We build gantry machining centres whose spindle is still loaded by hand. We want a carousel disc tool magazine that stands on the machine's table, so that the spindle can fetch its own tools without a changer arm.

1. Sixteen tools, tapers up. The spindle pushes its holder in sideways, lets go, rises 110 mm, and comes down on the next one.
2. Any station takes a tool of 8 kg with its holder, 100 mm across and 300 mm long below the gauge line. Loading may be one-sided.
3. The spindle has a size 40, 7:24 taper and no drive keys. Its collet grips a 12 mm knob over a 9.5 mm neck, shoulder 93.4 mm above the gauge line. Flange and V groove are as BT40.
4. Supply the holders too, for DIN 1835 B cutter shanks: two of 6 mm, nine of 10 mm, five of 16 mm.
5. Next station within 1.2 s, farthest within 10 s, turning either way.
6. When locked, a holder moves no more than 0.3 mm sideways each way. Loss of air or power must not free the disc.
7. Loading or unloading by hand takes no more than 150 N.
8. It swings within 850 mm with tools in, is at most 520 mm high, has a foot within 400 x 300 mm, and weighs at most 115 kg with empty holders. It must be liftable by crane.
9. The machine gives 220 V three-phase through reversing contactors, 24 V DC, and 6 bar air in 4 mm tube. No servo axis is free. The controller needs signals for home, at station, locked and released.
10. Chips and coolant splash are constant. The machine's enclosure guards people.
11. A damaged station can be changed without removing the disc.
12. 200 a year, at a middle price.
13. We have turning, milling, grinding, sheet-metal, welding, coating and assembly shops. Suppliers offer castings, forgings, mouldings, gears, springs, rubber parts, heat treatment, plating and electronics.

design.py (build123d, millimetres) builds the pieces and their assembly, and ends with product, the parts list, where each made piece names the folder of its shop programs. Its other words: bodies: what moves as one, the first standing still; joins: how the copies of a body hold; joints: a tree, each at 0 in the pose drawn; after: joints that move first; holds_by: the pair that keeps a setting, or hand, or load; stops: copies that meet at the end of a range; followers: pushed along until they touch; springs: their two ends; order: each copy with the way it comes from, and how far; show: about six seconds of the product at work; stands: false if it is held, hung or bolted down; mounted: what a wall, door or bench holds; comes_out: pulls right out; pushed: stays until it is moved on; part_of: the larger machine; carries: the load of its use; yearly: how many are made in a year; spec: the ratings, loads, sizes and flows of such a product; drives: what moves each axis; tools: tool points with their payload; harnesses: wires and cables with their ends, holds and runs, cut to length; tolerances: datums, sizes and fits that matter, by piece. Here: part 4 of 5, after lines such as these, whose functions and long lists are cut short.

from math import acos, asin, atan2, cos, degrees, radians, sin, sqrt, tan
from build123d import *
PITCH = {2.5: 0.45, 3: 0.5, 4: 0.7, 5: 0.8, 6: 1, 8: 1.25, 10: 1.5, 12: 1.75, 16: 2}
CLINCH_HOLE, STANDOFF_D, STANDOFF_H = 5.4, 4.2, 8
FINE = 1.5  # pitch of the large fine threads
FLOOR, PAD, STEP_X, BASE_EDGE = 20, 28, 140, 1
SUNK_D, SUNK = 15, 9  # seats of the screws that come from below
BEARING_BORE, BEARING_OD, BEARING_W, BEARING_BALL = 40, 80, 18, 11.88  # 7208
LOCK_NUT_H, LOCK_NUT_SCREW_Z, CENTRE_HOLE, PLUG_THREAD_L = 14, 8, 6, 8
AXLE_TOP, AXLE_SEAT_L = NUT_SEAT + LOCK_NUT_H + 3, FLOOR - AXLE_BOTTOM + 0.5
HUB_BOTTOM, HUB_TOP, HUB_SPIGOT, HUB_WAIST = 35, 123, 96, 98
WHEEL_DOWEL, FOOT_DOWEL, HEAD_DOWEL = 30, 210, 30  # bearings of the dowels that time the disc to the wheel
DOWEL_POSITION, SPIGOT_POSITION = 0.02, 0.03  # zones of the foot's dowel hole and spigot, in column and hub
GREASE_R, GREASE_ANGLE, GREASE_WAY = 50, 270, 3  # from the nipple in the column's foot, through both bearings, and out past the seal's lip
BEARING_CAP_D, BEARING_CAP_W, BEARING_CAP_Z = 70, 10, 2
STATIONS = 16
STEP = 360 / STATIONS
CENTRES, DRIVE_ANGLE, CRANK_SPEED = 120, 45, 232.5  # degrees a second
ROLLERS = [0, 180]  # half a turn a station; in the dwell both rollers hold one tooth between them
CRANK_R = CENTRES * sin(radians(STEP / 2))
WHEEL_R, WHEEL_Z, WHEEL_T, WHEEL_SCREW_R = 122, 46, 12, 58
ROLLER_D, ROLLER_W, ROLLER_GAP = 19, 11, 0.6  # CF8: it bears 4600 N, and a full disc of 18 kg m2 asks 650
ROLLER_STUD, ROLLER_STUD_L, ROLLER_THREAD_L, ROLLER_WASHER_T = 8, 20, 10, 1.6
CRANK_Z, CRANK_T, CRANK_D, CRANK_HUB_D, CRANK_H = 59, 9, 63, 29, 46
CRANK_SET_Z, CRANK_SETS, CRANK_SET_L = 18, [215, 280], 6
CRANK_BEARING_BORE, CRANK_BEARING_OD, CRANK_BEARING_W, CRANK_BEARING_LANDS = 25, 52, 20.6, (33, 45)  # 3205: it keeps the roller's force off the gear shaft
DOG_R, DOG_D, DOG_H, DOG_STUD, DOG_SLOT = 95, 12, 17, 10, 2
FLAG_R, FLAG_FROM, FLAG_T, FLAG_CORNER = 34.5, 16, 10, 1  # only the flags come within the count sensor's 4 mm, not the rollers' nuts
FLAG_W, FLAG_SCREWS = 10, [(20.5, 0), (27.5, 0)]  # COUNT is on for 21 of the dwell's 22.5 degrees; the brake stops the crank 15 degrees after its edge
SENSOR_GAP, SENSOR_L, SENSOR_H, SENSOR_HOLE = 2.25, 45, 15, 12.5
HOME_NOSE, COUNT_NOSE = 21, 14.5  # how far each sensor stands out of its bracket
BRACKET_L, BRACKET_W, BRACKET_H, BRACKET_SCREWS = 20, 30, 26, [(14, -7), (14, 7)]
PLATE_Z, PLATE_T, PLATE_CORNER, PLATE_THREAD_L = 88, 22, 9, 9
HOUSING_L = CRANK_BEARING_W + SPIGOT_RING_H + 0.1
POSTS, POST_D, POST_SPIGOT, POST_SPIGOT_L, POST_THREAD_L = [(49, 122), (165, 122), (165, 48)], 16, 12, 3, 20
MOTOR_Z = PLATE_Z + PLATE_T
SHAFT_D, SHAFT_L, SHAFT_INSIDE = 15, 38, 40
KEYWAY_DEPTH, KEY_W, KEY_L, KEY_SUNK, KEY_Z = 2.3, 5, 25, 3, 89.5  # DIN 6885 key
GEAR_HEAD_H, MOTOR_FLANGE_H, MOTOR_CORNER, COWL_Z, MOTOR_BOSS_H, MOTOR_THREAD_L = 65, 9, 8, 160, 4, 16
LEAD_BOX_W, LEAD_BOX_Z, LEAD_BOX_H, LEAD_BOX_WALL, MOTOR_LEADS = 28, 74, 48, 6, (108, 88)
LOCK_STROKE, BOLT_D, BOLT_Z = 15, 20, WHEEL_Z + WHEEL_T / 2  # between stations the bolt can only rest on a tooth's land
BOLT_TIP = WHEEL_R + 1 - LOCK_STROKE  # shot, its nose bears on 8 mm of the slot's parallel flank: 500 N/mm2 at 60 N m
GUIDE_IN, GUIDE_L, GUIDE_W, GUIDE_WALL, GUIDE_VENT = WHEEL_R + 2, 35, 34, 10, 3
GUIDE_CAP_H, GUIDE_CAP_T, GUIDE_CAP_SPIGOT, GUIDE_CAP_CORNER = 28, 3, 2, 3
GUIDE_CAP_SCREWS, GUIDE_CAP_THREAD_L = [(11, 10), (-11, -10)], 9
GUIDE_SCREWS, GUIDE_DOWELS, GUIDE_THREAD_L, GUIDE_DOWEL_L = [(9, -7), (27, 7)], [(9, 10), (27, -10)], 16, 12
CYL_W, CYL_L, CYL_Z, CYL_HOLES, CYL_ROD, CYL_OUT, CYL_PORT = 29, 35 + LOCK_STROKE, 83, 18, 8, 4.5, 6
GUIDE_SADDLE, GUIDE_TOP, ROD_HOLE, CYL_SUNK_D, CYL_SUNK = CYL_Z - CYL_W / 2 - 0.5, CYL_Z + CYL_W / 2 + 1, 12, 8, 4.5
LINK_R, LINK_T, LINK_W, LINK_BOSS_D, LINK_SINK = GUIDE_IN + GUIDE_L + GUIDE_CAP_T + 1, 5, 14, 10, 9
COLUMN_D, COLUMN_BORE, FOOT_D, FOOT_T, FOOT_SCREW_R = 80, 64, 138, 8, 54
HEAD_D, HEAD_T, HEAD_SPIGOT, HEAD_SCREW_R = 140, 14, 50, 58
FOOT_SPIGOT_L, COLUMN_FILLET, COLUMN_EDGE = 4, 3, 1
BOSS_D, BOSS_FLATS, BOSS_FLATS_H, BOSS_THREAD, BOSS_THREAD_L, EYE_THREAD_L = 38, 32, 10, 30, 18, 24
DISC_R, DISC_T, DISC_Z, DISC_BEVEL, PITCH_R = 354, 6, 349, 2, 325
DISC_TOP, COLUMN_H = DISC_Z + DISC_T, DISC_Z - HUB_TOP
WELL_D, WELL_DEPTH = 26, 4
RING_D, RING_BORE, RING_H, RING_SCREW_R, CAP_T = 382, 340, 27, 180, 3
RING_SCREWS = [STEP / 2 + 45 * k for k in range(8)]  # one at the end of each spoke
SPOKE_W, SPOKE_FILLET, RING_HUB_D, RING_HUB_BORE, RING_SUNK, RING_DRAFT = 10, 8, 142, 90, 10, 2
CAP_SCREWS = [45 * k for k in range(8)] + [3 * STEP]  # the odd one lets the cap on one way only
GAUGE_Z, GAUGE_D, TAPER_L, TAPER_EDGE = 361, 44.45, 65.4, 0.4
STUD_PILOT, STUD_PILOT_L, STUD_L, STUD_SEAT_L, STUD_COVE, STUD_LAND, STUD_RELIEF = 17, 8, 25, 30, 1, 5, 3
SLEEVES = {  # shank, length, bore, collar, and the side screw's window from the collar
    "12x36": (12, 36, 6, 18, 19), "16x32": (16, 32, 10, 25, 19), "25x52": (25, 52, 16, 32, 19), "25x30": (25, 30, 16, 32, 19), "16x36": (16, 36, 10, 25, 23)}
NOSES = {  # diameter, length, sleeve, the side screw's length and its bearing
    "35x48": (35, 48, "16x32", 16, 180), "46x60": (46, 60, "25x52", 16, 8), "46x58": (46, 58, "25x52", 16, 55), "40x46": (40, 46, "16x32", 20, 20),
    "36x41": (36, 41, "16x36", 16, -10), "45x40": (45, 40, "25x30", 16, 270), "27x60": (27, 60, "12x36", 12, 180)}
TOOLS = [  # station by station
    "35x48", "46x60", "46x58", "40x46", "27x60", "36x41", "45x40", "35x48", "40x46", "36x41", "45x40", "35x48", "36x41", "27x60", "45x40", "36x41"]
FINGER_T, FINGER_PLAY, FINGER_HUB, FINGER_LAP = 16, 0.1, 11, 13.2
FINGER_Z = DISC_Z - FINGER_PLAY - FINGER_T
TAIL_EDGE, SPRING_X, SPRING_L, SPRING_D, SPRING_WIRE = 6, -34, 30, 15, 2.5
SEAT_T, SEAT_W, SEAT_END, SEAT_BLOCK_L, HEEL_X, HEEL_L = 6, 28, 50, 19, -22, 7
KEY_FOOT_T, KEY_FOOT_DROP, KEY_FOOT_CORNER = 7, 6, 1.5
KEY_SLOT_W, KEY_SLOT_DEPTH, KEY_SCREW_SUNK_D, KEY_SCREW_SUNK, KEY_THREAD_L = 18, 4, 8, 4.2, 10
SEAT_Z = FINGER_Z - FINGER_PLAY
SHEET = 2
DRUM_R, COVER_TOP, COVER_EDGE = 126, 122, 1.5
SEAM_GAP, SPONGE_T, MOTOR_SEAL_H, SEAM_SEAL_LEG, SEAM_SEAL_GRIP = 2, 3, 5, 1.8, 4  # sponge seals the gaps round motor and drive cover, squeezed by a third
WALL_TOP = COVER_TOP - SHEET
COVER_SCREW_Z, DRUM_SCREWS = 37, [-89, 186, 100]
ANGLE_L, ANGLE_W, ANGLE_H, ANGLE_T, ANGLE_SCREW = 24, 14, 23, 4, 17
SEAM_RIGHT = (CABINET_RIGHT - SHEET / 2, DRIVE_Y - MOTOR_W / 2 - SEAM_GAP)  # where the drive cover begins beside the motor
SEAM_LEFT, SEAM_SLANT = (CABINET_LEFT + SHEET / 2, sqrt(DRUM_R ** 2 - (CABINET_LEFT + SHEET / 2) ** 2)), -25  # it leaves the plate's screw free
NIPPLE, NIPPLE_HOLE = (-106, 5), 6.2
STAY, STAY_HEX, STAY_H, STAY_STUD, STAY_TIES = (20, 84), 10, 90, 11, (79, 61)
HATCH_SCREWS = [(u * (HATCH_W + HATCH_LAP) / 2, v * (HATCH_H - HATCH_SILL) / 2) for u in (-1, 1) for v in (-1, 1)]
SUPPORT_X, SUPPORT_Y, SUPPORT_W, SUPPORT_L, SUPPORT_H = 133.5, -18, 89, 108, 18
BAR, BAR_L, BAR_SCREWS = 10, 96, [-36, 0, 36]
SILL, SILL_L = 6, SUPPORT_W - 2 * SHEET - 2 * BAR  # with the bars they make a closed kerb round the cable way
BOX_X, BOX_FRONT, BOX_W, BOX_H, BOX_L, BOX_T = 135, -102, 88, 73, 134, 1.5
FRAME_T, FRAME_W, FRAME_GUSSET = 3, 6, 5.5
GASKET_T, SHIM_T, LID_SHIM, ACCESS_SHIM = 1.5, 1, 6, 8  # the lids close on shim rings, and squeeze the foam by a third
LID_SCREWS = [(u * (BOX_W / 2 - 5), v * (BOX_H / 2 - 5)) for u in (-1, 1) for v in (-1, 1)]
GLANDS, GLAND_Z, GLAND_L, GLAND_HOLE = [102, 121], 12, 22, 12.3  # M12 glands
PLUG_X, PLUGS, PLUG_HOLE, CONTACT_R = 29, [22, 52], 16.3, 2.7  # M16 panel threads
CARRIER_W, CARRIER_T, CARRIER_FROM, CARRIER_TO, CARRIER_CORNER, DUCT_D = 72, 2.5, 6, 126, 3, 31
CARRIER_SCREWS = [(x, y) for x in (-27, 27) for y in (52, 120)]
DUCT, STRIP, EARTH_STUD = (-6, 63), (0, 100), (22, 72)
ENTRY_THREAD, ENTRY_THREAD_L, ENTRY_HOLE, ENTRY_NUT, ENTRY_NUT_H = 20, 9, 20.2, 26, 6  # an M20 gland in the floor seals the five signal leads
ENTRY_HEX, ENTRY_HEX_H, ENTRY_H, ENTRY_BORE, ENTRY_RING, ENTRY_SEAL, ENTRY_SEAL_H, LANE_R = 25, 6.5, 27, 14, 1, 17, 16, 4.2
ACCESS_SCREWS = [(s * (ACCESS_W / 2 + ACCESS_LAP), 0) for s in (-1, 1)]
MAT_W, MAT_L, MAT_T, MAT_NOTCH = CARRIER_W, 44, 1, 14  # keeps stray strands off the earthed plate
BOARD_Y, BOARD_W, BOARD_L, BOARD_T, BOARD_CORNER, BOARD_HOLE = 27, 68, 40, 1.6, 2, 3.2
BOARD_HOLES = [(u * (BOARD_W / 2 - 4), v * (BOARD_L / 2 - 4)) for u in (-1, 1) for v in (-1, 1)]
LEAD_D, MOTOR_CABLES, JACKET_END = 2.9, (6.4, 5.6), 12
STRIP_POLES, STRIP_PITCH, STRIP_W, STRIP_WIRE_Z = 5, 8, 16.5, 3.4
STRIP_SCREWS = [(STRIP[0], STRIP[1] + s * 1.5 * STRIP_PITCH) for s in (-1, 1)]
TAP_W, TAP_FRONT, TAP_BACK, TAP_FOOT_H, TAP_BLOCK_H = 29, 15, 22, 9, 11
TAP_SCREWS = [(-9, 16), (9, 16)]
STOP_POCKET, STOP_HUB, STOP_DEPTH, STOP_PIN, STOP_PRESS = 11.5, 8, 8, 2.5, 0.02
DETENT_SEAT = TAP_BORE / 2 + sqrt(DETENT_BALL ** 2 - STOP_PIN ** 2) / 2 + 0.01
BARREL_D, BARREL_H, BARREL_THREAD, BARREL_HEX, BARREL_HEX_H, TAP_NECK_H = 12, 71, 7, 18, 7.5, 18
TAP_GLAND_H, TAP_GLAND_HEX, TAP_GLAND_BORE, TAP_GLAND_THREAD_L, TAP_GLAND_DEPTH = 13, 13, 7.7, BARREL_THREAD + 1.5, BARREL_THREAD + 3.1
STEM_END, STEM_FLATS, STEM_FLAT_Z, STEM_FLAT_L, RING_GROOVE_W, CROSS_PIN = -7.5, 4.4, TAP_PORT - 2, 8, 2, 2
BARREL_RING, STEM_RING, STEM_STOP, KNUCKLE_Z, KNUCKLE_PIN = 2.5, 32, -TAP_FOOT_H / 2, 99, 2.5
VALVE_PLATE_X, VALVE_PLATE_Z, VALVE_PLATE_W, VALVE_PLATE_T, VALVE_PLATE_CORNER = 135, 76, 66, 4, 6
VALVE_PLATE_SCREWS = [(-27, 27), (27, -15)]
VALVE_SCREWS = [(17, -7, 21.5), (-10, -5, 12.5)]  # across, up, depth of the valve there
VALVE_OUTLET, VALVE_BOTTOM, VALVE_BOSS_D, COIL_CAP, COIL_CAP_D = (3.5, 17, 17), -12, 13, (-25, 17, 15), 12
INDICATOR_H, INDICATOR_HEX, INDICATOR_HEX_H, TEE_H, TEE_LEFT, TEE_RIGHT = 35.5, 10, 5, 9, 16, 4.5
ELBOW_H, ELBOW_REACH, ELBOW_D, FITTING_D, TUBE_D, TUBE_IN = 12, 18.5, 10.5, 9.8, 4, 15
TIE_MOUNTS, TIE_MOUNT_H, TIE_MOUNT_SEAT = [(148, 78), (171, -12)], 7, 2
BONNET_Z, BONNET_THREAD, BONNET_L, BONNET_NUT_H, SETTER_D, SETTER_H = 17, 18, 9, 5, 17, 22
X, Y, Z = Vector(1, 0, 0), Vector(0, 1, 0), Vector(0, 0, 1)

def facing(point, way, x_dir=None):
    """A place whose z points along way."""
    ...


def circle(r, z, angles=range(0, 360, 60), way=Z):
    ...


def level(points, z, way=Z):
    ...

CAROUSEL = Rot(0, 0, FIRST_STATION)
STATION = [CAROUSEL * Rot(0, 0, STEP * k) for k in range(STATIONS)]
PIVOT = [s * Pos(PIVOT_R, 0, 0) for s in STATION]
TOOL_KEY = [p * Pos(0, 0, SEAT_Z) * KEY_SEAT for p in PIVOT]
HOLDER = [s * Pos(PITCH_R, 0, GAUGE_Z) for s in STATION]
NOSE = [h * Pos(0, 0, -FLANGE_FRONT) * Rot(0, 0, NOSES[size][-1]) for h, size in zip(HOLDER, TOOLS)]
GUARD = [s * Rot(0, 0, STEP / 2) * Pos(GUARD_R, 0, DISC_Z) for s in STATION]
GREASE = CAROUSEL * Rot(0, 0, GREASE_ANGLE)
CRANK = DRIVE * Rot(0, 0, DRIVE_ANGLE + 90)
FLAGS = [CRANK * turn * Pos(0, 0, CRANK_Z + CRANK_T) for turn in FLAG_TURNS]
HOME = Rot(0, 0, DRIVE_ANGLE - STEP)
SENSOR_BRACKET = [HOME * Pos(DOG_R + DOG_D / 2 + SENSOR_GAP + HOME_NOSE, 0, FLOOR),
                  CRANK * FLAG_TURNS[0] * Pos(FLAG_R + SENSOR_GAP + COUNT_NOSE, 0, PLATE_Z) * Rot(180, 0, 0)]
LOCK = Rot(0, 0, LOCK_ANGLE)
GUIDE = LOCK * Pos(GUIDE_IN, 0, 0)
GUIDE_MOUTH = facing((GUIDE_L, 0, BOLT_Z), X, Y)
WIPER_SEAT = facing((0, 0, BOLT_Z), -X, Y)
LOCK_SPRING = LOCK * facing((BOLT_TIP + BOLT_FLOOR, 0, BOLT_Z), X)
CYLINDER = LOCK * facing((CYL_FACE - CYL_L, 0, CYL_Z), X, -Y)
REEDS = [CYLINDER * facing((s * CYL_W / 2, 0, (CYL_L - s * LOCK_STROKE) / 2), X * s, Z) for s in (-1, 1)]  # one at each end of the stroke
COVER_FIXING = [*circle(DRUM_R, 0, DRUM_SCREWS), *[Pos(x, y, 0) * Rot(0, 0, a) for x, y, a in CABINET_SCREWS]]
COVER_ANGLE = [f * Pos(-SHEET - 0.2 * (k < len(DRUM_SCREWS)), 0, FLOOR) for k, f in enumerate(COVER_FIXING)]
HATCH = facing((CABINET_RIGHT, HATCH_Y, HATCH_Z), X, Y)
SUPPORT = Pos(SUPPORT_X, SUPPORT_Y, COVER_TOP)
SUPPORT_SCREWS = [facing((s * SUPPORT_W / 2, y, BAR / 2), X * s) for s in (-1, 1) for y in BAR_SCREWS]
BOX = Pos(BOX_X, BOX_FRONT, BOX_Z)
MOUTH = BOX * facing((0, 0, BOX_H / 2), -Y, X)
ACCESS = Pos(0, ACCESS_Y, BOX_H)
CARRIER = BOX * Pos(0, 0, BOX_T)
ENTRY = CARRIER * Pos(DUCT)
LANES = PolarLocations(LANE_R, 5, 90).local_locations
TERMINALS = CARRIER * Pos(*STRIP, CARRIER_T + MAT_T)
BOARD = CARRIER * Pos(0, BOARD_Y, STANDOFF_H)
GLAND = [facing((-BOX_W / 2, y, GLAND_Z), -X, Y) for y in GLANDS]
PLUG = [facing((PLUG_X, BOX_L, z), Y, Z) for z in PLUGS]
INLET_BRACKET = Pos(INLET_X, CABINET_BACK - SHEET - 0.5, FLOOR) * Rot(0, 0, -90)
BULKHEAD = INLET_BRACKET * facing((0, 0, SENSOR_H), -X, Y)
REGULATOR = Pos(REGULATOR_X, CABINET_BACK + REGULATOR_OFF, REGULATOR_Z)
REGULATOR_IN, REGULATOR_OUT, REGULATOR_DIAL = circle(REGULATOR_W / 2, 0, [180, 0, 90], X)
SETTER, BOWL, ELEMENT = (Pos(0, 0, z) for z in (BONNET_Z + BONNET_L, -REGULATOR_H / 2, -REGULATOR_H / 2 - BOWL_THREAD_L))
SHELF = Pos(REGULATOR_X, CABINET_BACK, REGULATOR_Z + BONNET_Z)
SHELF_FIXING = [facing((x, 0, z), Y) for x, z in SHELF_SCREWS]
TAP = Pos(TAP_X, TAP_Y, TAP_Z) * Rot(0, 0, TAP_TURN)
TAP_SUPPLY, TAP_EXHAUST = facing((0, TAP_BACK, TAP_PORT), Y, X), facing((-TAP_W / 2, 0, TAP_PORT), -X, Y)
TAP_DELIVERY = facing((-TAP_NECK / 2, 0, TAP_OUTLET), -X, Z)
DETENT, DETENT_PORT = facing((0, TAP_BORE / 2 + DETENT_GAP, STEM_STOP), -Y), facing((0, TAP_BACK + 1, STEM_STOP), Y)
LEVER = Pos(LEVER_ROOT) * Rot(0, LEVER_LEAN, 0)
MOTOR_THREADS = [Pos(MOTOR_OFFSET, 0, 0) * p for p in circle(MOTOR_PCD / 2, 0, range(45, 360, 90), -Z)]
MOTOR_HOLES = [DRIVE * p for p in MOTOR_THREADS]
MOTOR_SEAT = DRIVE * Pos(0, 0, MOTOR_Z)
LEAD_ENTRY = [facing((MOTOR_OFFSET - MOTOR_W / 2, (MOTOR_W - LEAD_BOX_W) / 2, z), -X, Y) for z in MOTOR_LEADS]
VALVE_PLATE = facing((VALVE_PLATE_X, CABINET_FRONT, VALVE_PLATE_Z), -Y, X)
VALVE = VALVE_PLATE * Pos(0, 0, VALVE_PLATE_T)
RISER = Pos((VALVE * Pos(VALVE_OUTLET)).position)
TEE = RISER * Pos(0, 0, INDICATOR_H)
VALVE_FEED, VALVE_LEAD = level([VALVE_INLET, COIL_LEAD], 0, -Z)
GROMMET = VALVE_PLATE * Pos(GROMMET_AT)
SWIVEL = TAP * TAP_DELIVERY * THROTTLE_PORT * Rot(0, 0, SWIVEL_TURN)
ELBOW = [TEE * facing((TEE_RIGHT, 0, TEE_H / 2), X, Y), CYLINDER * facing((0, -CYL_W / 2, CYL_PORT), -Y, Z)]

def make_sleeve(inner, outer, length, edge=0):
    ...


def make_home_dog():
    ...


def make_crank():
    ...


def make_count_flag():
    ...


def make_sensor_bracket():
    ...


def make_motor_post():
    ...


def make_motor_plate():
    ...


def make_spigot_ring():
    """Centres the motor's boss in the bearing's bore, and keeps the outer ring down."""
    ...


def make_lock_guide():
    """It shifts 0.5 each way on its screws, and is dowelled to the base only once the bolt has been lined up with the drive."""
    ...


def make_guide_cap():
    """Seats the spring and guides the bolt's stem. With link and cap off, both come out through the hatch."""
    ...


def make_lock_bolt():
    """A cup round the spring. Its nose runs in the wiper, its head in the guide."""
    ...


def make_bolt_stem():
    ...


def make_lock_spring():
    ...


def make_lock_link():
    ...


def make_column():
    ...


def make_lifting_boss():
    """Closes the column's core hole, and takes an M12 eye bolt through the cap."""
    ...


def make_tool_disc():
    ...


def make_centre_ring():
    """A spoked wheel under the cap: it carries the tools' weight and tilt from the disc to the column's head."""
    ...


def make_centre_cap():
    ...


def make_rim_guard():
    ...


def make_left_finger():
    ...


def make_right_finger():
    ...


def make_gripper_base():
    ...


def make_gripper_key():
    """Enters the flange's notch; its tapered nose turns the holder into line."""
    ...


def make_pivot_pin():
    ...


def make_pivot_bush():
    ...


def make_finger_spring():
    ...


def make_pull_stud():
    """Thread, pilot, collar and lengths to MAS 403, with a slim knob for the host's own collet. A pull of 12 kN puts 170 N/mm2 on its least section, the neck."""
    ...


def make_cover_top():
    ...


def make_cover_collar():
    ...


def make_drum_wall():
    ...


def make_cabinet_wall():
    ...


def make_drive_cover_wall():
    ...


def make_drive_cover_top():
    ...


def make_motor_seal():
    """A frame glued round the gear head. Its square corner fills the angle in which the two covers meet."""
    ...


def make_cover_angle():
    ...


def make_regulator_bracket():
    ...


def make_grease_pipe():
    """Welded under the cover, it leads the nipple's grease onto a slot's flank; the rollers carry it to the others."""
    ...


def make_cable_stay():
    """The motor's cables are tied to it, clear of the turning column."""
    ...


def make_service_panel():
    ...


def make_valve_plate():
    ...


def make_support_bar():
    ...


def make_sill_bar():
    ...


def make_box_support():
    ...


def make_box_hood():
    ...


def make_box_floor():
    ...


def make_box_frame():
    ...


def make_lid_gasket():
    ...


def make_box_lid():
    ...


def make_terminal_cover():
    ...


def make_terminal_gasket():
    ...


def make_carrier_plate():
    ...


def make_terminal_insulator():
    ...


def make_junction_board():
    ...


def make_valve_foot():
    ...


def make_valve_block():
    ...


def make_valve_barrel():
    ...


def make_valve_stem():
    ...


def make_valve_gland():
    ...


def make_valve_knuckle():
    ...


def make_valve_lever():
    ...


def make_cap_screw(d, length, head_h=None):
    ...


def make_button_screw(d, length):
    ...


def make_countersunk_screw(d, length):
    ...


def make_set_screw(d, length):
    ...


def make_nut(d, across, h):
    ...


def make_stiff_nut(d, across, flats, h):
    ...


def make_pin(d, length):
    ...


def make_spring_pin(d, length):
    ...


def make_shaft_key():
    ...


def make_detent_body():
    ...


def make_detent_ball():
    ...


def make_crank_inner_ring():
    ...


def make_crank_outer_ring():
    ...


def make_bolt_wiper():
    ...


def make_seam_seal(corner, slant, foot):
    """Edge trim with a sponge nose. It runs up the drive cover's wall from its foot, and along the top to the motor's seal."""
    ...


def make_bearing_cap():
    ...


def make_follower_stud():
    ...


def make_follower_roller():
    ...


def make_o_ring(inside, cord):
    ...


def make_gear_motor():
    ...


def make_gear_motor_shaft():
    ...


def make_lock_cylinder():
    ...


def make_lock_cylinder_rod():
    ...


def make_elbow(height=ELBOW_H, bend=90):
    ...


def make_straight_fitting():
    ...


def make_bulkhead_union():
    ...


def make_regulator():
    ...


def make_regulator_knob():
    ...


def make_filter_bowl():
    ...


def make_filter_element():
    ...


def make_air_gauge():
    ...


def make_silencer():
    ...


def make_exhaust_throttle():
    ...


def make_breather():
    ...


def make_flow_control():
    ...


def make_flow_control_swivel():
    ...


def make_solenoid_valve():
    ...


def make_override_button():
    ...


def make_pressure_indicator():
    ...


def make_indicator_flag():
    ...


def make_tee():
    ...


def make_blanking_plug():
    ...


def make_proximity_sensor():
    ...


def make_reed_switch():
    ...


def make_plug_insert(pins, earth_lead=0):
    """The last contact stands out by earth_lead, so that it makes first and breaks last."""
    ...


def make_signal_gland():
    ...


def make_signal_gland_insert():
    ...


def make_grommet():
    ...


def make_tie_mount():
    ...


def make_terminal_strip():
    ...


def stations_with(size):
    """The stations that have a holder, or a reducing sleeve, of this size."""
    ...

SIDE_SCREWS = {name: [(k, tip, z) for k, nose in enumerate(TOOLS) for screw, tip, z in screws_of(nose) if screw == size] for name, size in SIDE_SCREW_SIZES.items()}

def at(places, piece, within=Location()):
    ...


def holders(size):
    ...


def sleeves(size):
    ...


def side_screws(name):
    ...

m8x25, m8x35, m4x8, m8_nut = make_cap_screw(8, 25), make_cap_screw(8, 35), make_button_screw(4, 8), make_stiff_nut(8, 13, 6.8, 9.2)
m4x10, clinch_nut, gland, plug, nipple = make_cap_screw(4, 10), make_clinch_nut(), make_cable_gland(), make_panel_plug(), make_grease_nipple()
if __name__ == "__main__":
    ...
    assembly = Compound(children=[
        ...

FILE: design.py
        HOME * Pos(DOG_R, 0, WHEEL_Z) * make_home_dog(),  # Home dog-1

        *at(level(POSTS, FLOOR), make_motor_post()),  # Motor post
        *at(level(POSTS, SUNK, -Z), m8x25),  # Post screw
        Pos(0, 0, PLATE_Z) * make_motor_plate(),  # Motor plate-1
        *at(level(POSTS, MOTOR_Z), m8x35),  # Plate screw
        CRANK * Pos(0, 0, MOTOR_Z - HOUSING_L) * make_crank_inner_ring(),  # Crank bearing inner ring-1
        CRANK * Pos(0, 0, MOTOR_Z - HOUSING_L) * make_crank_outer_ring(),  # Crank bearing outer ring-1
        MOTOR_SEAT * Pos(0, 0, CRANK_BEARING_W - HOUSING_L) * make_spigot_ring(),  # Spigot ring-1
        MOTOR_SEAT * make_gear_motor(),  # Gear motor-1
        Pos(0, 0, WALL_TOP + (SHEET - MOTOR_SEAL_H) / 2) * make_motor_seal(),  # Motor seal-1
        *at(LEAD_ENTRY, gland, MOTOR_SEAT),  # Lead box gland
        CRANK * Pos(0, 0, MOTOR_Z) * make_gear_motor_shaft(),  # Gear motor shaft-1
        *at(MOTOR_HOLES, m8x35, Pos(0, 0, PLATE_Z)),  # Motor screw
        CRANK * facing((SHAFT_D / 2 - KEY_SUNK, 0, KEY_Z), X, Z) * make_shaft_key(),  # Shaft key-1
        CRANK * Pos(0, 0, CRANK_Z) * make_crank(),  # Crank-1
        *at(circle(SHAFT_D / 2 + CRANK_SET_L, CRANK_Z + CRANK_SET_Z, CRANK_SETS, X), make_set_screw(6, CRANK_SET_L), CRANK),  # Crank set screw
        *at(circle(CRANK_R, CRANK_Z, ROLLERS), make_follower_stud(), CRANK),  # Cam follower stud
        *at(circle(CRANK_R, CRANK_Z - ROLLER_W - ROLLER_GAP, ROLLERS), make_follower_roller(), CRANK),  # Cam follower roller
        *at(circle(CRANK_R, CRANK_Z + CRANK_T, ROLLERS), make_sleeve(8.4, 16, ROLLER_WASHER_T), CRANK),  # Cam follower washer
        *at(circle(CRANK_R, CRANK_Z + CRANK_T + ROLLER_WASHER_T, ROLLERS), m8_nut, CRANK),  # Cam follower nut
        *at(FLAGS, make_count_flag()),  # Count flag
        *at([f * p for f in FLAGS for p in level(FLAG_SCREWS, FLAG_T)], make_cap_screw(3, 16)),  # Flag screw
        *at(SENSOR_BRACKET, make_sensor_bracket()),  # Sensor bracket
        INLET_BRACKET * make_sensor_bracket(),  # Inlet bracket-1
        *at([b * p for b in (*SENSOR_BRACKET, INLET_BRACKET) for p in level(BRACKET_SCREWS, SHEET)], m4x8),  # Bracket screw
        *at([b * facing((-nose, 0, SENSOR_H), -X) for b, nose in zip(SENSOR_BRACKET, (HOME_NOSE, COUNT_NOSE))], make_proximity_sensor()),  # Proximity sensor
        *at([b * facing((x, 0, SENSOR_H), X, Y) for b in SENSOR_BRACKET for x in (-4, SHEET)], make_nut(12, 17, 4)),  # Sensor nut

        GUIDE * make_lock_guide(),  # Lock guide-1
        *at(level(GUIDE_SCREWS, SUNK, -Z), m8x25, GUIDE),  # Guide screw
        *at(level(GUIDE_DOWELS, FLOOR - 10), make_pin(6, 20), GUIDE),  # Guide dowel
        LOCK * facing((BOLT_TIP, 0, BOLT_Z), X) * make_lock_bolt(),  # Lock bolt-1
        LOCK_SPRING * make_bolt_stem(),  # Bolt stem-1
        GUIDE * WIPER_SEAT * make_bolt_wiper(),  # Bolt wiper-1
        LOCK_SPRING * make_lock_spring(),  # Lock spring-1
        GUIDE * GUIDE_MOUTH * make_guide_cap(),  # Guide cap-1
        *at(level(GUIDE_CAP_SCREWS, GUIDE_CAP_T), m4x10, GUIDE * GUIDE_MOUTH),  # Guide cap screw
        LOCK * facing((LINK_R, 0, BOLT_Z), X, Z) * make_lock_link(),  # Lock link-1
        LOCK * facing((LINK_R + LINK_T, 0, BOLT_Z), X) * make_countersunk_screw(4, 16),  # Link screw-1
        LOCK * facing((LINK_R + LINK_T, 0, CYL_Z), X) * make_countersunk_screw(4, 25),  # Rod screw-1
        CYLINDER * make_lock_cylinder(),  # Lock cylinder-1
        CYLINDER * make_lock_cylinder_rod(),  # Lock cylinder rod-1
        *at(GridLocations(CYL_HOLES, CYL_HOLES, 2, 2), make_cap_screw(4, 12), CYLINDER * Pos(0, 0, CYL_L + GUIDE_WALL - CYL_SUNK)),  # Cylinder screw
        *at(REEDS, make_reed_switch()),  # Reed switch
        CYLINDER * facing((0, -CYL_W / 2, CYL_L - CYL_PORT), -Y) * make_breather(),  # Cylinder breather-1

        CAROUSEL * Pos(0, 0, HUB_TOP) * make_column(),  # Column-1
        Pos(0, 0, HUB_TOP + BEARING_CAP_Z) * make_bearing_cap(),  # Bearing cap-1
        GREASE * Pos(GREASE_R, 0, HUB_TOP + FOOT_T) * nipple,  # Bearing nipple-1
        *at(circle(FOOT_SCREW_R, HUB_TOP + FOOT_T), make_cap_screw(6, 20), CAROUSEL),  # Column screw
        *at(circle(FOOT_SCREW_R, HUB_TOP + FOOT_T - 20, [FOOT_DOWEL]), make_pin(6, 20), CAROUSEL),  # Column dowel
        CAROUSEL * Pos(0, 0, DISC_TOP) * make_lifting_boss(),  # Lifting boss-1
        CAROUSEL * Pos(0, 0, DISC_Z) * make_tool_disc(),  # Tool disc-1
        *at(circle(HEAD_SCREW_R, DISC_TOP + RING_H - RING_SUNK), m8x35, CAROUSEL),  # Disc screw
        *at(circle(HEAD_SCREW_R, DISC_TOP - 20, [HEAD_DOWEL]), make_pin(8, 20), CAROUSEL),  # Disc dowel
        CAROUSEL * Pos(0, 0, DISC_TOP) * make_centre_ring(),  # Centre ring-1
        *at(circle(RING_SCREW_R, DISC_Z, RING_SCREWS, -Z), make_cap_screw(6, 16), CAROUSEL),  # Ring screw
        CAROUSEL * Pos(0, 0, DISC_TOP + RING_H) * make_centre_cap(),  # Centre cap-1
        *at(circle(RING_SCREW_R, DISC_TOP + RING_H + CAP_T, CAP_SCREWS), make_countersunk_screw(4, 12), CAROUSEL),  # Cap screw
        *at(GUARD, make_rim_guard()),  # Rim guard
        *at([g * Pos(0, 0, DISC_T) for g in GUARD], make_button_screw(5, 16)),  # Guard screw

        *at([p * Pos(0, 0, FINGER_Z) for p in PIVOT], make_left_finger()),  # Left finger
        *at([p * Pos(0, 0, FINGER_Z) for p in PIVOT], make_right_finger()),  # Right finger
        *at([p * Pos(0, 0, SEAT_Z) for p in PIVOT], make_gripper_base()),  # Gripper base

        *at(TOOL_KEY, make_gripper_key()),  # Gripper key
        *at([k * Pos(0, 0, KEY_FOOT_T - KEY_SCREW_SUNK) for k in TOOL_KEY], m4x10),  # Key screw
        *at([p * Pos(0, 0, DISC_TOP - WELL_DEPTH) for p in PIVOT], make_pivot_pin()),  # Pivot pin
        *at([p * Pos(0, 0, SEAT_Z) for p in PIVOT], make_pivot_bush()),  # Pivot bush
        *at([p * facing((0, 0, SEAT_Z - SEAT_T), -Z) for p in PIVOT], m8_nut),  # Pivot nut
        *at([p * facing((SPRING_X, -SPRING_L / 2, FINGER_Z + FINGER_T / 2), Y) for p in PIVOT], make_finger_spring()),  # Finger spring

        *holders("35x48"),  # Holder 35x48
        *holders("46x60"),  # Holder 46x60
        *holders("46x58"),  # Holder 46x58
        *holders("40x46"),  # Holder 40x46
        *holders("36x41"),  # Holder 36x41
        *holders("45x40"),  # Holder 45x40
        *holders("27x60"),  # Holder 27x60
        *at([h * Pos(0, 0, TAPER_L) for h in HOLDER], make_pull_stud()),  # Pull stud
        *sleeves("12x36"),  # Reducing sleeve 12x36
        *sleeves("16x32"),  # Reducing sleeve 16x32
        *sleeves("25x52"),  # Reducing sleeve 25x52
        *sleeves("25x30"),  # Reducing sleeve 25x30
        *sleeves("16x36"),  # Reducing sleeve 16x36
        *side_screws("Side screw"),  # Side screw
        *side_screws("Short side screw"),  # Short side screw
        *side_screws("Long side screw"),  # Long side screw
        *side_screws("Sleeve screw"),  # Sleeve screw

        Pos(0, 0, WALL_TOP) * make_cover_top(),  # Cover top-1
        Pos(0, 0, WALL_TOP) * make_cover_collar(),  # Cover collar-1
        Location() * make_drum_wall(),  # Drum wall-1
        Location() * make_cabinet_wall(),  # Cabinet wall-1
        Location() * make_drive_cover_wall(),  # Drive cover wall-1
        Pos(0, 0, WALL_TOP) * make_drive_cover_top(),  # Drive cover top-1
        Location() * make_seam_seal(SEAM_RIGHT, 0, PAD),  # Right seam seal-1
        Location() * make_seam_seal(SEAM_LEFT, SEAM_SLANT, FLOOR),  # Left seam seal-1
        *at(COVER_ANGLE, make_cover_angle()),  # Cover angle
        *at([a * Pos(-ANGLE_SCREW, 0, ANGLE_T) for a in COVER_ANGLE], make_button_screw(5, 10)),  # Angle screw
        *at([f * facing((0, 0, COVER_SCREW_Z), X) for f in COVER_FIXING], m4x8),  # Cover screw
        Pos(*NIPPLE, COVER_TOP) * nipple,  # Grease nipple-1
        Pos(*NIPPLE, WALL_TOP) * make_grease_pipe(),  # Grease pipe-1
        facing((*STAY, COVER_TOP), -Z, Y) * make_cable_stay(),  # Cable stay-1
        facing((*STAY, WALL_TOP), -Z) * make_stiff_nut(6, 10, 5.2, 7),  # Stay nut-1
        HATCH * make_service_panel(),  # Service panel-1
        *at(level(HATCH_SCREWS, BOX_T), m4x8, HATCH),  # Panel screw
        *at(level(HATCH_SCREWS, -SHEET, -Z), clinch_nut, HATCH),  # Panel nut

        *at(GridLocations(SUPPORT_W - 2 * SHEET - BAR, 1, 2, 1), make_support_bar(), SUPPORT),  # Support bar
        *at(GridLocations(1, BAR_L - SILL, 1, 2), make_sill_bar(), SUPPORT),  # Sill bar
        SUPPORT * make_box_support(),  # Box support-1
        *at(SUPPORT_SCREWS, make_button_screw(3, 8), SUPPORT),  # Support screw
        BOX * make_box_hood(),  # Box hood-1
        BOX * make_box_floor(),  # Box floor-1
        MOUTH * Pos(0, 0, -FRAME_T) * make_box_frame(),  # Box frame-1
        MOUTH * make_lid_gasket(),  # Lid gasket-1
        *at(level(LID_SCREWS, 0), make_sleeve(3.1, LID_SHIM, SHIM_T), MOUTH),  # Lid shim
        MOUTH * Pos(0, 0, SHIM_T) * make_box_lid(),  # Box lid-1
        *at(level(LID_SCREWS, SHIM_T + BOX_T), make_button_screw(3, 6), MOUTH),  # Lid screw
        BOX * ACCESS * make_terminal_gasket(),  # Terminal gasket-1
        *at(level(ACCESS_SCREWS, 0), make_sleeve(4.1, ACCESS_SHIM, SHIM_T), BOX * ACCESS),  # Terminal cover shim
        BOX * ACCESS * Pos(0, 0, SHIM_T) * make_terminal_cover(),  # Terminal cover-1
        *at(level(ACCESS_SCREWS, SHIM_T + BOX_T), m4x8, BOX * ACCESS),  # Terminal cover screw
        *at(level(ACCESS_SCREWS, -BOX_T, -Z), clinch_nut, BOX * ACCESS),  # Terminal cover nut
        CARRIER * make_carrier_plate(),  # Carrier plate-1
        *at(level(CARRIER_SCREWS, CARRIER_T), clinch_nut, CARRIER),  # Carrier nut
        *at(level(CARRIER_SCREWS, -SHEET, -Z), m4x8, BOX),  # Carrier screw
        ENTRY * make_signal_gland(),  # Signal gland-1
        ENTRY * Pos(0, 0, ENTRY_HEX_H) * make_signal_gland_insert(),  # Signal gland insert-1
        ENTRY * make_sleeve(ENTRY_THREAD, ENTRY_HEX, ENTRY_RING),  # Signal gland ring-1
        ENTRY * Pos(0, 0, -BOX_T - ENTRY_NUT_H) * make_nut(ENTRY_THREAD, ENTRY_NUT, ENTRY_NUT_H),  # Signal gland nut-1
        CARRIER * Pos(0, 0, CARRIER_T) * make_terminal_insulator(),  # Terminal insulator-1
        TERMINALS * Rot(0, 0, 90) * make_terminal_strip(),  # Terminal strip-1
        *at(level(STRIP_SCREWS, CARRIER_T + MAT_T + 4), make_cap_screw(2.5, 8), CARRIER),  # Strip screw
        CARRIER * Pos(*EARTH_STUD, 0) * make_pin(4, 12),  # Earth stud-1
        CARRIER * Pos(*EARTH_STUD, CARRIER_T + 2) * make_stiff_nut(4, 7, 3.2, 5),  # Earth nut-1
        *at(level(BOARD_HOLES, -STANDOFF_H), make_sleeve(3, STANDOFF_D, STANDOFF_H), BOARD),  # Board standoff
        BOARD * make_junction_board(),  # Junction board-1
        *at(level(BOARD_HOLES, BOARD_T), make_button_screw(3, 6), BOARD),  # Board screw
        BOX * GLAND[0] * gland,  # Motor gland-1
        BOX * GLAND[1] * gland,  # Brake gland-1
        *at([g * Pos(0, 0, -BOX_T - 2.8) for g in GLAND], make_nut(12, 15, 2.8), BOX),  # Gland nut
        BOX * PLUG[0] * plug,  # Power plug-1
        BOX * PLUG[0] * make_plug_insert(6, 1.5),  # Power plug insert-1
        BOX * PLUG[1] * plug,  # Signal plug-1
        BOX * PLUG[1] * make_plug_insert(8),  # Signal plug insert-1
        *at([p * Pos(0, 0, -BOX_T - 2.8) for p in PLUG], make_nut(16, 19, 2.8), BOX),  # Plug nut

        SHELF * make_regulator_bracket(),  # Regulator bracket-1
        *at([p * Pos(0, 0, SHEET) for p in SHELF_FIXING], make_button_screw(4, 6), SHELF),  # Regulator screw
        *at([p * facing((0, 0, -SHEET), -Z) for p in SHELF_FIXING], clinch_nut, SHELF),  # Regulator nut
        REGULATOR * make_regulator(),  # Regulator-1
        REGULATOR * SETTER * make_regulator_knob(),  # Regulator knob-1
        REGULATOR * BOWL * make_filter_bowl(),  # Filter bowl-1
        REGULATOR * ELEMENT * make_filter_element(),  # Filter element-1
        REGULATOR * Pos(0, 0, BONNET_Z + SHEET) * make_nut(BONNET_THREAD, 22, BONNET_NUT_H),  # Bonnet nut-1
        REGULATOR * REGULATOR_DIAL * make_air_gauge(),  # Air gauge-1
        REGULATOR * REGULATOR_IN * make_straight_fitting(),  # Air inlet-1
        REGULATOR * REGULATOR_OUT * make_straight_fitting(),  # Regulator fitting-1
        BULKHEAD * make_bulkhead_union(),  # Bulkhead union-1
        BULKHEAD * Pos(0, 0, -SHEET - 2.5) * make_nut(12, 15, 2.5),  # Bulkhead nut-1
        *at(level(TIE_MOUNTS, FLOOR), make_tie_mount()),  # Tie mount
        *at(level(TIE_MOUNTS, FLOOR + TIE_MOUNT_SEAT), make_button_screw(3, 8)),  # Tie mount screw
        TAP * make_valve_foot(),  # Valve foot-1
        TAP * make_valve_block(),  # Valve block-1
        TAP * make_valve_barrel(),  # Valve barrel-1
        TAP * make_valve_stem(),  # Valve stem-1
        TAP * Pos(0, 0, BARREL_RING) * make_o_ring(5.5, 1.5),  # Barrel seal-1
        TAP * Pos(0, 0, STEM_RING) * make_o_ring(3.5, 1.5),  # Stem seal-1
        TAP * facing((-2, 0, STEM_STOP), X) * make_pin(STOP_PIN, 10),  # Stop pin-1
        TAP * DETENT * make_detent_body(),  # Detent body-1
        TAP * Pos(0, DETENT_SEAT, STEM_STOP) * make_detent_ball(),  # Detent ball-1
        TAP * Pos(0, 0, BARREL_H) * Rot(0, 0, 30) * make_valve_gland(),  # Valve gland-1
        TAP * Pos(0, 0, KNUCKLE_Z) * make_valve_knuckle(),  # Valve knuckle-1
        TAP * facing((0, -4, KNUCKLE_Z + KNUCKLE_PIN), Y, Z) * make_spring_pin(CROSS_PIN, 8),  # Knuckle pin-1
        TAP * Pos(0, 0, KNUCKLE_Z) * LEVER * make_valve_lever(),  # Valve lever-1
        *at(level(TAP_SCREWS, TAP_BLOCK_H), make_countersunk_screw(4, 30), TAP),  # Valve block screw
        TAP * TAP_SUPPLY * make_straight_fitting(),  # Supply fitting-1
        TAP * TAP_EXHAUST * make_silencer(),  # Silencer-1
        TAP * TAP_DELIVERY * make_flow_control(),  # Flow control-1
        SWIVEL * make_flow_control_swivel(),  # Flow control swivel-1
        VALVE_PLATE * make_valve_plate(),  # Valve plate-1
        *at(level(VALVE_PLATE_SCREWS, VALVE_PLATE_T), m4x8, VALVE_PLATE),  # Valve plate screw
        *at(level(VALVE_PLATE_SCREWS, -SHEET, -Z), clinch_nut, VALVE_PLATE),  # Valve plate nut
        VALVE * make_solenoid_valve(),  # Solenoid valve-1
        VALVE * VALVE_FEED * make_straight_fitting(),  # Valve fitting-1
        GROMMET * make_grommet(),  # Grommet-1
        VALVE * facing((33, 10, 11), X) * make_override_button(),  # Override button-1
        VALVE * Pos(VALVE_SCREWS[0]) * make_button_screw(3, 25),  # Solenoid body screw-1
        VALVE * Pos(VALVE_SCREWS[1]) * make_button_screw(3, 16),  # Solenoid coil screw-1
        VALVE * facing((VALVE_OUTLET[0], VALVE_BOTTOM, VALVE_OUTLET[2]), -Y) * make_exhaust_throttle(),  # Exhaust throttle-1
        RISER * make_pressure_indicator(),  # Pressure indicator-1
        RISER * make_indicator_flag(),  # Indicator flag-1
        TEE * make_tee(),  # Tee-1
        TEE * facing((-TEE_LEFT, 0, TEE_H / 2), -X) * make_blanking_plug(),  # Blanking plug-1
        *at(ELBOW, make_elbow()),  # Elbow
    ])


# ---- The product
def made(material, finish, *threads):
    return {"material": material, "finish": finish, **({"threads": list(threads)} if threads else {})}


def bought(name, material, finish, grams, *threads):
    return {"bought": name, "grams": grams, **made(material, finish, *threads)}


def standard(name, finish="blackened steel"):
    return {"bought": name, "finish": finish}


def male(d, length, place=Location(), pitch=None):
    """A thread that runs from place along its -z."""
    return {"male": True, "d": d, "pitch": pitch or PITCH[d], "from": point(place), "to": point(place, 0, 0, -length)}


def female(d, length, place=Location(), pitch=None):
    return {**male(d, length, place, pitch), "male": False}


def point(place, x=0, y=0, z=0):
    return [round(v, 4) for v in (place * Pos(x, y, z)).position]


def way(place, direction=Z):
    return [round(v, 6) for v in (place * Pos(direction)).position - place.position]


def column_joint(face, spigot, z):
    """The dowel hole is placed from the joint's face and spigot, so that any column goes on any hub."""
    register, dowel = point(face, spigot / 2, z=-FOOT_SPIGOT_L / 2), point(face * Rot(0, 0, FOOT_DOWEL), FOOT_SCREW_R, z=z)
    return {"datums": [point(face, y=FOOT_SCREW_R), register],
            "features": [{"at": register, "position": SPIGOT_POSITION}, {"at": dowel, "size": "H7", "position": DOWEL_POSITION}]}


def copies(name, count, first=1):
    return [f"{name}-{k}" for k in range(first, first + count)]


def put(names, side, travel=40, **more):
    return {"put": [names] if isinstance(names, str) else names, "from": list(side), "travel": travel, **more}


def steer(names, *moves):
    return {"put": [names] if isinstance(names, str) else names, "path": [list(move) for move in moves]}


def group(name, first, *steps):
    return {"group": name, "steps": [{"put": [first] if isinstance(first, str) else first}, *steps]}


def holder_at(k):
    return f"Holder {TOOLS[k]}-{stations_with(TOOLS[k]).index(k) + 1}"


def tool_copies(k):
    sleeve = NOSES[TOOLS[k]][2]
    return [holder_at(k), f"Pull stud-{k + 1}", f"Reducing sleeve {sleeve}-{stations_with(sleeve).index(k) + 1}",
            *[f"{name}-{n + 1}" for name, screws in SIDE_SCREWS.items() for n, s in enumerate(screws) if s[0] == k]]


def fit_station(k):
    """A gripper is built at the bench, and hangs on the disc by one nut."""
    holder, stud, sleeve, *screws = tool_copies(k)
    n, outward = k + 1, way(STATION[k], X)
    spread = {f"{hand} finger-{n}": way(STATION[k], Y * 6 * sign) for hand, sign in HANDS}
    return [group(f"tool {n}", holder, put(stud, Z), put(sleeve, -Z, 55), put(screws, way(NOSE[k], X))),
            group(f"gripper {n}", f"Gripper base-{n}", put(f"Gripper key-{n}", outward), put(f"Key screw-{n}", outward), put(f"Right finger-{n}", Z),
                  put(f"Left finger-{n}", Z), put(f"@tool {n}", outward, 80, aside=spread), put(f"Pivot bush-{n}", Z), put(f"Finger spring-{n}", Z)),
            steer(f"@gripper {n}", -Z * 25, way(STATION[k], X * 180)), put(f"Pivot pin-{n}", Z, 45), put(f"Pivot nut-{n}", -Z, 20)]


def index_stroke(n, parts=21):
    """Half turn n of the crank: a roller runs in, takes the wheel on by one station, and runs out."""
    moves, half = [], 90 - STEP / 2
    for a in [half * (2 * k / parts - 1) for k in range(parts + 1)]:
        swing = degrees(atan2(CRANK_R * sin(radians(a)), CENTRES - CRANK_R * cos(radians(a))))
        moves.append((90 + a, STEP / 2 + swing))
    return [{"move": {"index": round(180 * n + crank, 3), "carousel": round(-STEP * n - wheel, 3)}, "seconds": round((crank - before) / CRANK_SPEED, 3), "steady": True}
            for (before, _), (crank, wheel) in zip([(0, 0), *moves], [*moves, (180, STEP)])]


def end(copy, by, place, z=0, **more):
    """A cable's end that leaves place along its z."""
    return {"on": copy, "by": by, "at": point(place, z=z), "out": way(place), **more}


def hose(name, after, start, finish, via, holds=None):
    return {"name": name, "after": after, "ends": {"a": end(start[0], "fitting", *start[1:]), "b": end(finish[0], "fitting", *finish[1:])}, "holds": holds or {},
            "runs": [["a", *via, "b"]], "cables": [{"kind": "black PU hose 4x2.5", "d": TUBE_D, "from": "a", "to": "b"}]}


def motor_cable(name, k, kind, via, cores, tails):
    """A cable from the motor's lead box through gland k to the terminals. A core is its net, its terminal, its colour and its current."""
    gland, lead = BOX * GLAND[k], MOTOR_SEAT * LEAD_ENTRY[k]
    terminals = {"strip": strip_end(-1, [int(to[-1]) for _, to, _, _ in cores if to.startswith("strip")]), "earth": earth_end(-1, 0)}
    return {"name": f"{name} cable", "after": "Support screw-4",
            "ends": {"motor": end("Gear motor-1", "lead", lead, -LEAD_BOX_WALL), "jacket": {"by": "strip", "at": point(gland, z=-JACKET_END), "along": way(gland, -Z)},
                     **{t: terminals[t] for t in tails}},
            "holds": {"entry": {"by": f"Lead box gland-{k + 1}", "at": point(lead, z=GLAND_L - 6), "along": way(lead)},
                      "stay": {"tie": "Cable stay-1", "at": point(Pos(STAY), -(STAY_HEX + MOTOR_CABLES[k]) / 2, 0, COVER_TOP + STAY_TIES[k]), "along": [2, -6, -3]},
                      "gland": {"by": f"{name} gland-1", "at": point(gland, z=GLAND_L - 6), "along": way(gland, -Z)}},
            "runs": [["motor", GLAND_L, "entry", *via, "gland", GLAND_L - 6 + JACKET_END, "jacket"], *[["jacket", *tail, t] for t, tail in tails.items()]],
            "cables": [{"kind": kind, "from": "motor", "to": "jacket", "cores": [[net, str(n), str(n), colour, amps] for n, (net, _, colour, amps) in enumerate(cores, 1)]}],
            "wires": [[net, f"jacket.{n}", to, f"0.75 mm2 {colour}", amps] for n, (net, to, colour, amps) in enumerate(cores, 1)]}


def signal_lead(name, ref, copy, place, cores, via, lane, header, length, holds=None):
    """The lead of a sensor or coil. It rises through its own hole in the gland's insert, gets its housing, and arches over to its header."""
    hole = ENTRY * Pos(LANES[lane].position)
    seal = {"by": "Signal gland insert-1", "at": point(hole, z=ENTRY_HEX_H + ENTRY_SEAL_H / 2), "along": [0, 0, 1]}
    arch = [point(hole, z=ENTRY_H + 10), point(BOX, (DUCT[0] + header) / 2, DUCT[1] - 11, 54), point(BOARD, header, 13, 26)]
    return {"name": f"{name} lead", "after": "Support screw-4", "holds": {**(holds or {}), "seal": seal},
            "runs": [["unit", *via, point(hole, z=-ENTRY_THREAD_L), "seal", length, *arch, "board"]],
            "ends": {"unit": end(copy, "lead", place), "board": {"board": "Junction board-1", "ref": ref, "keyed": "marker sleeve", "fitted_in_place": True}},
            "cables": [{"kind": f"grey {len(cores)}x0.14 cable", "d": LEAD_D, "from": "unit", "to": "board",
                        "cores": [[net, str(n), str(n), colour, amps] for n, (net, colour, amps) in enumerate(cores, 1)]}]}


def plug_end(name, k, contacts):
    """The leads leave the back of the plug's insert in a ring."""
    back = BOX * PLUG[k] * Pos(0, 0, -10)
    return end(f"{name} plug insert-1", "lead", back * Rot(180, 0, 0), pins={str(c): point(back * p) for c, p in zip(contacts, PolarLocations(CONTACT_R, len(contacts)))})


def earth_end(side, z):
    return end("Earth stud-1", "ring M4", CARRIER * facing((*EARTH_STUD, CARRIER_T + z), (side, 1, 0)), row=[0, 0, 1])


def strip_end(side, poles):
    mouth = TERMINALS * Pos(side * STRIP_W / 2, 0, STRIP_WIRE_Z)
    pins = {str(n): point(mouth, 0, (n - 3) * STRIP_PITCH) for n in poles}
    return {"on": "Terminal strip-1", "by": "ferrule", "at": point(mouth, 0, (sum(poles) / len(poles) - 3) * STRIP_PITCH), "out": [side, 0, 0], "pins": pins}


HANDS = [("Left", 1), ("Right", -1)]
FINGERS = [(k, hand, sign, f"{hand.lower()} finger {k + 1}") for k in range(STATIONS) for hand, sign in HANDS]
PORT = male(5, 3.5)
WHITE, BROWN, BLACK = "#f4f3ee paint", "#6b5137 steel", "blackened steel"
MOTOR = "three-phase brake gear motor, 90 frame, 150 W, 220 V 60 Hz, gearbox 40:1, 38.75 rpm, 18 N m, with spring-set 24 V DC brake and varistor"
BEARING = "angular contact bearing 7208, 40 x 80 x 18, 40 deg"
CRANK_BEARING = "double-row angular contact ball bearing 3205-2RS, 25 x 52 x 20.6"
FOLLOWER = "needle cam follower CF8, 19 x 11, stud M8"
BALL_PLUNGER = "ball plunger M6 x 14, slot, steel, heavy spring, 19 to 28 N"
AIR_CYLINDER = "compact air cylinder 16 x 15, single acting, spring return, magnetic piston, inside thread M4"
SOLENOID = "pneumatic solenoid valve 3/2, M5, 24 V DC 2 W, closed at rest, manual override"
AIR_SERVICE = "miniature air filter-regulator M5, 5 micron, 0.5 to 7 bar, manual drain, panel thread M18x1"
SIGNAL_GLAND = "polyamide cable gland M20 x 1.5, multi-hole insert 5 x 3 mm, sealing ring, IP68"
INDICATOR = "in-line air pressure indicator M5, red, 1 to 10 bar"
POWER_PLUG = "M12 power panel plug, M-coded, 5 + PE, 630 V 8 A, M16 thread, with leads"
SIGNAL_PLUG = "M12 panel plug, A-coded, 8 pins, 30 V 2 A, M16 thread, with leads"

PIECES = {
    "Base": made("mild steel S235", "nickel"),
    "Axle": made("steel C45", "steel", male(BEARING_BORE, LOCK_NUT_H + 1, Pos(0, 0, AXLE_TOP), FINE)),
    "Hub": made("steel C45", BLACK),
    "Bearing spacer": made("steel C45", "steel"),
    "Geneva wheel": made("alloy steel 42CrMo4", "steel", female(6, WHEEL_T, HOME * Pos(DOG_R, 0, WHEEL_T))),
    "Home dog": made("free-cutting steel 11SMnPb30", "zinc steel", male(6, DOG_STUD - 2, Pos(0, 0, DOG_STUD))),
    "Motor post": made("free-cutting steel 11SMnPb30", BLACK),
    "Motor plate": made("mild steel S235", BLACK),
    "Crank": made("alloy steel 42CrMo4", "steel"),
    "Count flag": made("mild steel S235", "zinc steel"),
    "Sensor bracket": made("steel DC01", "zinc steel"),
    "Inlet bracket": {"folder": "sensor_bracket", **made("steel DC01", "zinc steel")},
    "Lock guide": made("cast iron", BLACK),
    "Guide cap": made("brass C360", "brass"),
    "Lock bolt": made("case-hardening steel 16MnCr5", "ground steel"),
    "Lock link": made("mild steel S235", BLACK),
    "Column": made("ductile iron", BLACK, female(BOSS_THREAD, DISC_T + HEAD_T, Pos(0, 0, COLUMN_H + DISC_T), FINE)),
    "Lifting boss": made("steel C45", BLACK, male(BOSS_THREAD, BOSS_THREAD_L - 3, Pos(0, 0, -3), FINE)),
    "Tool disc": made("structural steel S355", BROWN),
    "Centre ring": made("aluminium A356", "aluminium"),
    "Centre cap": made("structural steel S355", BROWN),
    "Rim guard": made("aluminium A380", "black paint"),
    "Left finger": made("alloy steel 42CrMo4", BLACK),
    "Right finger": made("alloy steel 42CrMo4", BLACK),
    "Gripper base": made("alloy steel 42CrMo4", BLACK),
    "Pivot pin": made("alloy steel 42CrMo4", "steel"),  # quenched and tempered bar
    "Pivot bush": made("bearing steel 100Cr6", "ground steel"),
    "Finger spring": made("spring steel", "steel"),
    **{f"Holder {size}": made("case-hardening steel 16MnCr5", "ground steel", female(16, STUD_SEAT_L - STUD_PILOT_L, Pos(0, 0, TAPER_L - STUD_PILOT_L))) for size in NOSES},
    "Pull stud": made("case-hardening steel 16MnCr5", "ground steel", male(16, STUD_L - STUD_LAND - STUD_RELIEF, Pos(0, 0, -STUD_LAND - STUD_RELIEF))),
    **{f"Reducing sleeve {size}": made("alloy steel 42CrMo4", "ground steel") for size in SLEEVES},
    **{name: made("steel DC01", WHITE) for name in ("Cover top", "Drum wall", "Cabinet wall", "Service panel", "Valve plate", "Box hood", "Box floor", "Box frame", "Box lid", "Terminal cover")},
    "Support bar": made("mild steel S235", WHITE),
    "Cover angle": made("mild steel S235", "zinc steel"),
    "Box support": made("steel DC01", "black paint"),
    **{name: made("foam", "light grey rubber") for name in ("Lid gasket", "Terminal gasket")},  # closed-cell silicone
    "Carrier plate": made("galvanised steel DX51D", "zinc steel"),
    "Junction board": made("FR4", "green"),
    "Valve foot": made("mild steel S235", BLACK),
    "Valve block": made("aluminium 6061-T6", "aluminium"),
    "Valve barrel": made("brass C360", "nickel", male(10, BARREL_THREAD - 2, Pos(0, 0, BARREL_H + BARREL_THREAD), 1)),
    "Valve stem": made("stainless steel 17-4PH", "stainless steel"),  # H1025, like the lever
    "Valve gland": made("free-cutting steel 11SMnPb30", BLACK, female(10, TAP_GLAND_THREAD_L, facing((0, 0, 0), -Z), 1)),
    "Valve knuckle": made("alloy steel 42CrMo4", BLACK),
    "Valve lever": made("stainless steel 17-4PH", "stainless steel"),
    "Grease pipe": made("mild steel S235", WHITE),
    "Gripper key": made("alloy steel 42CrMo4", BLACK),
    "Regulator bracket": made("steel DC01", "zinc steel"),
    "Terminal insulator": made("PC V0", "black plastic"),
    "Cable stay": made("free-cutting steel 11SMnPb30", BLACK),
    "Spigot ring": made("steel C45", "steel"),
    "Lock spring": made("spring steel", "steel"),
    **{name: made("steel DC01", WHITE) for name in ("Drive cover wall", "Drive cover top", "Cover collar")},
    "Sill bar": made("mild steel S235", WHITE),
    "Motor seal": made("foam", "black rubber"),  # closed-cell nitrile
    "Bolt stem": made("alloy steel 42CrMo4", "ground steel"),  # quenched and tempered bar

    "Gear motor": bought(MOTOR, "aluminium", "black paint", 5400, *[female(8, MOTOR_THREAD_L, p) for p in MOTOR_THREADS],
                         *[female(12, LEAD_BOX_WALL, p, FINE) for p in LEAD_ENTRY]),
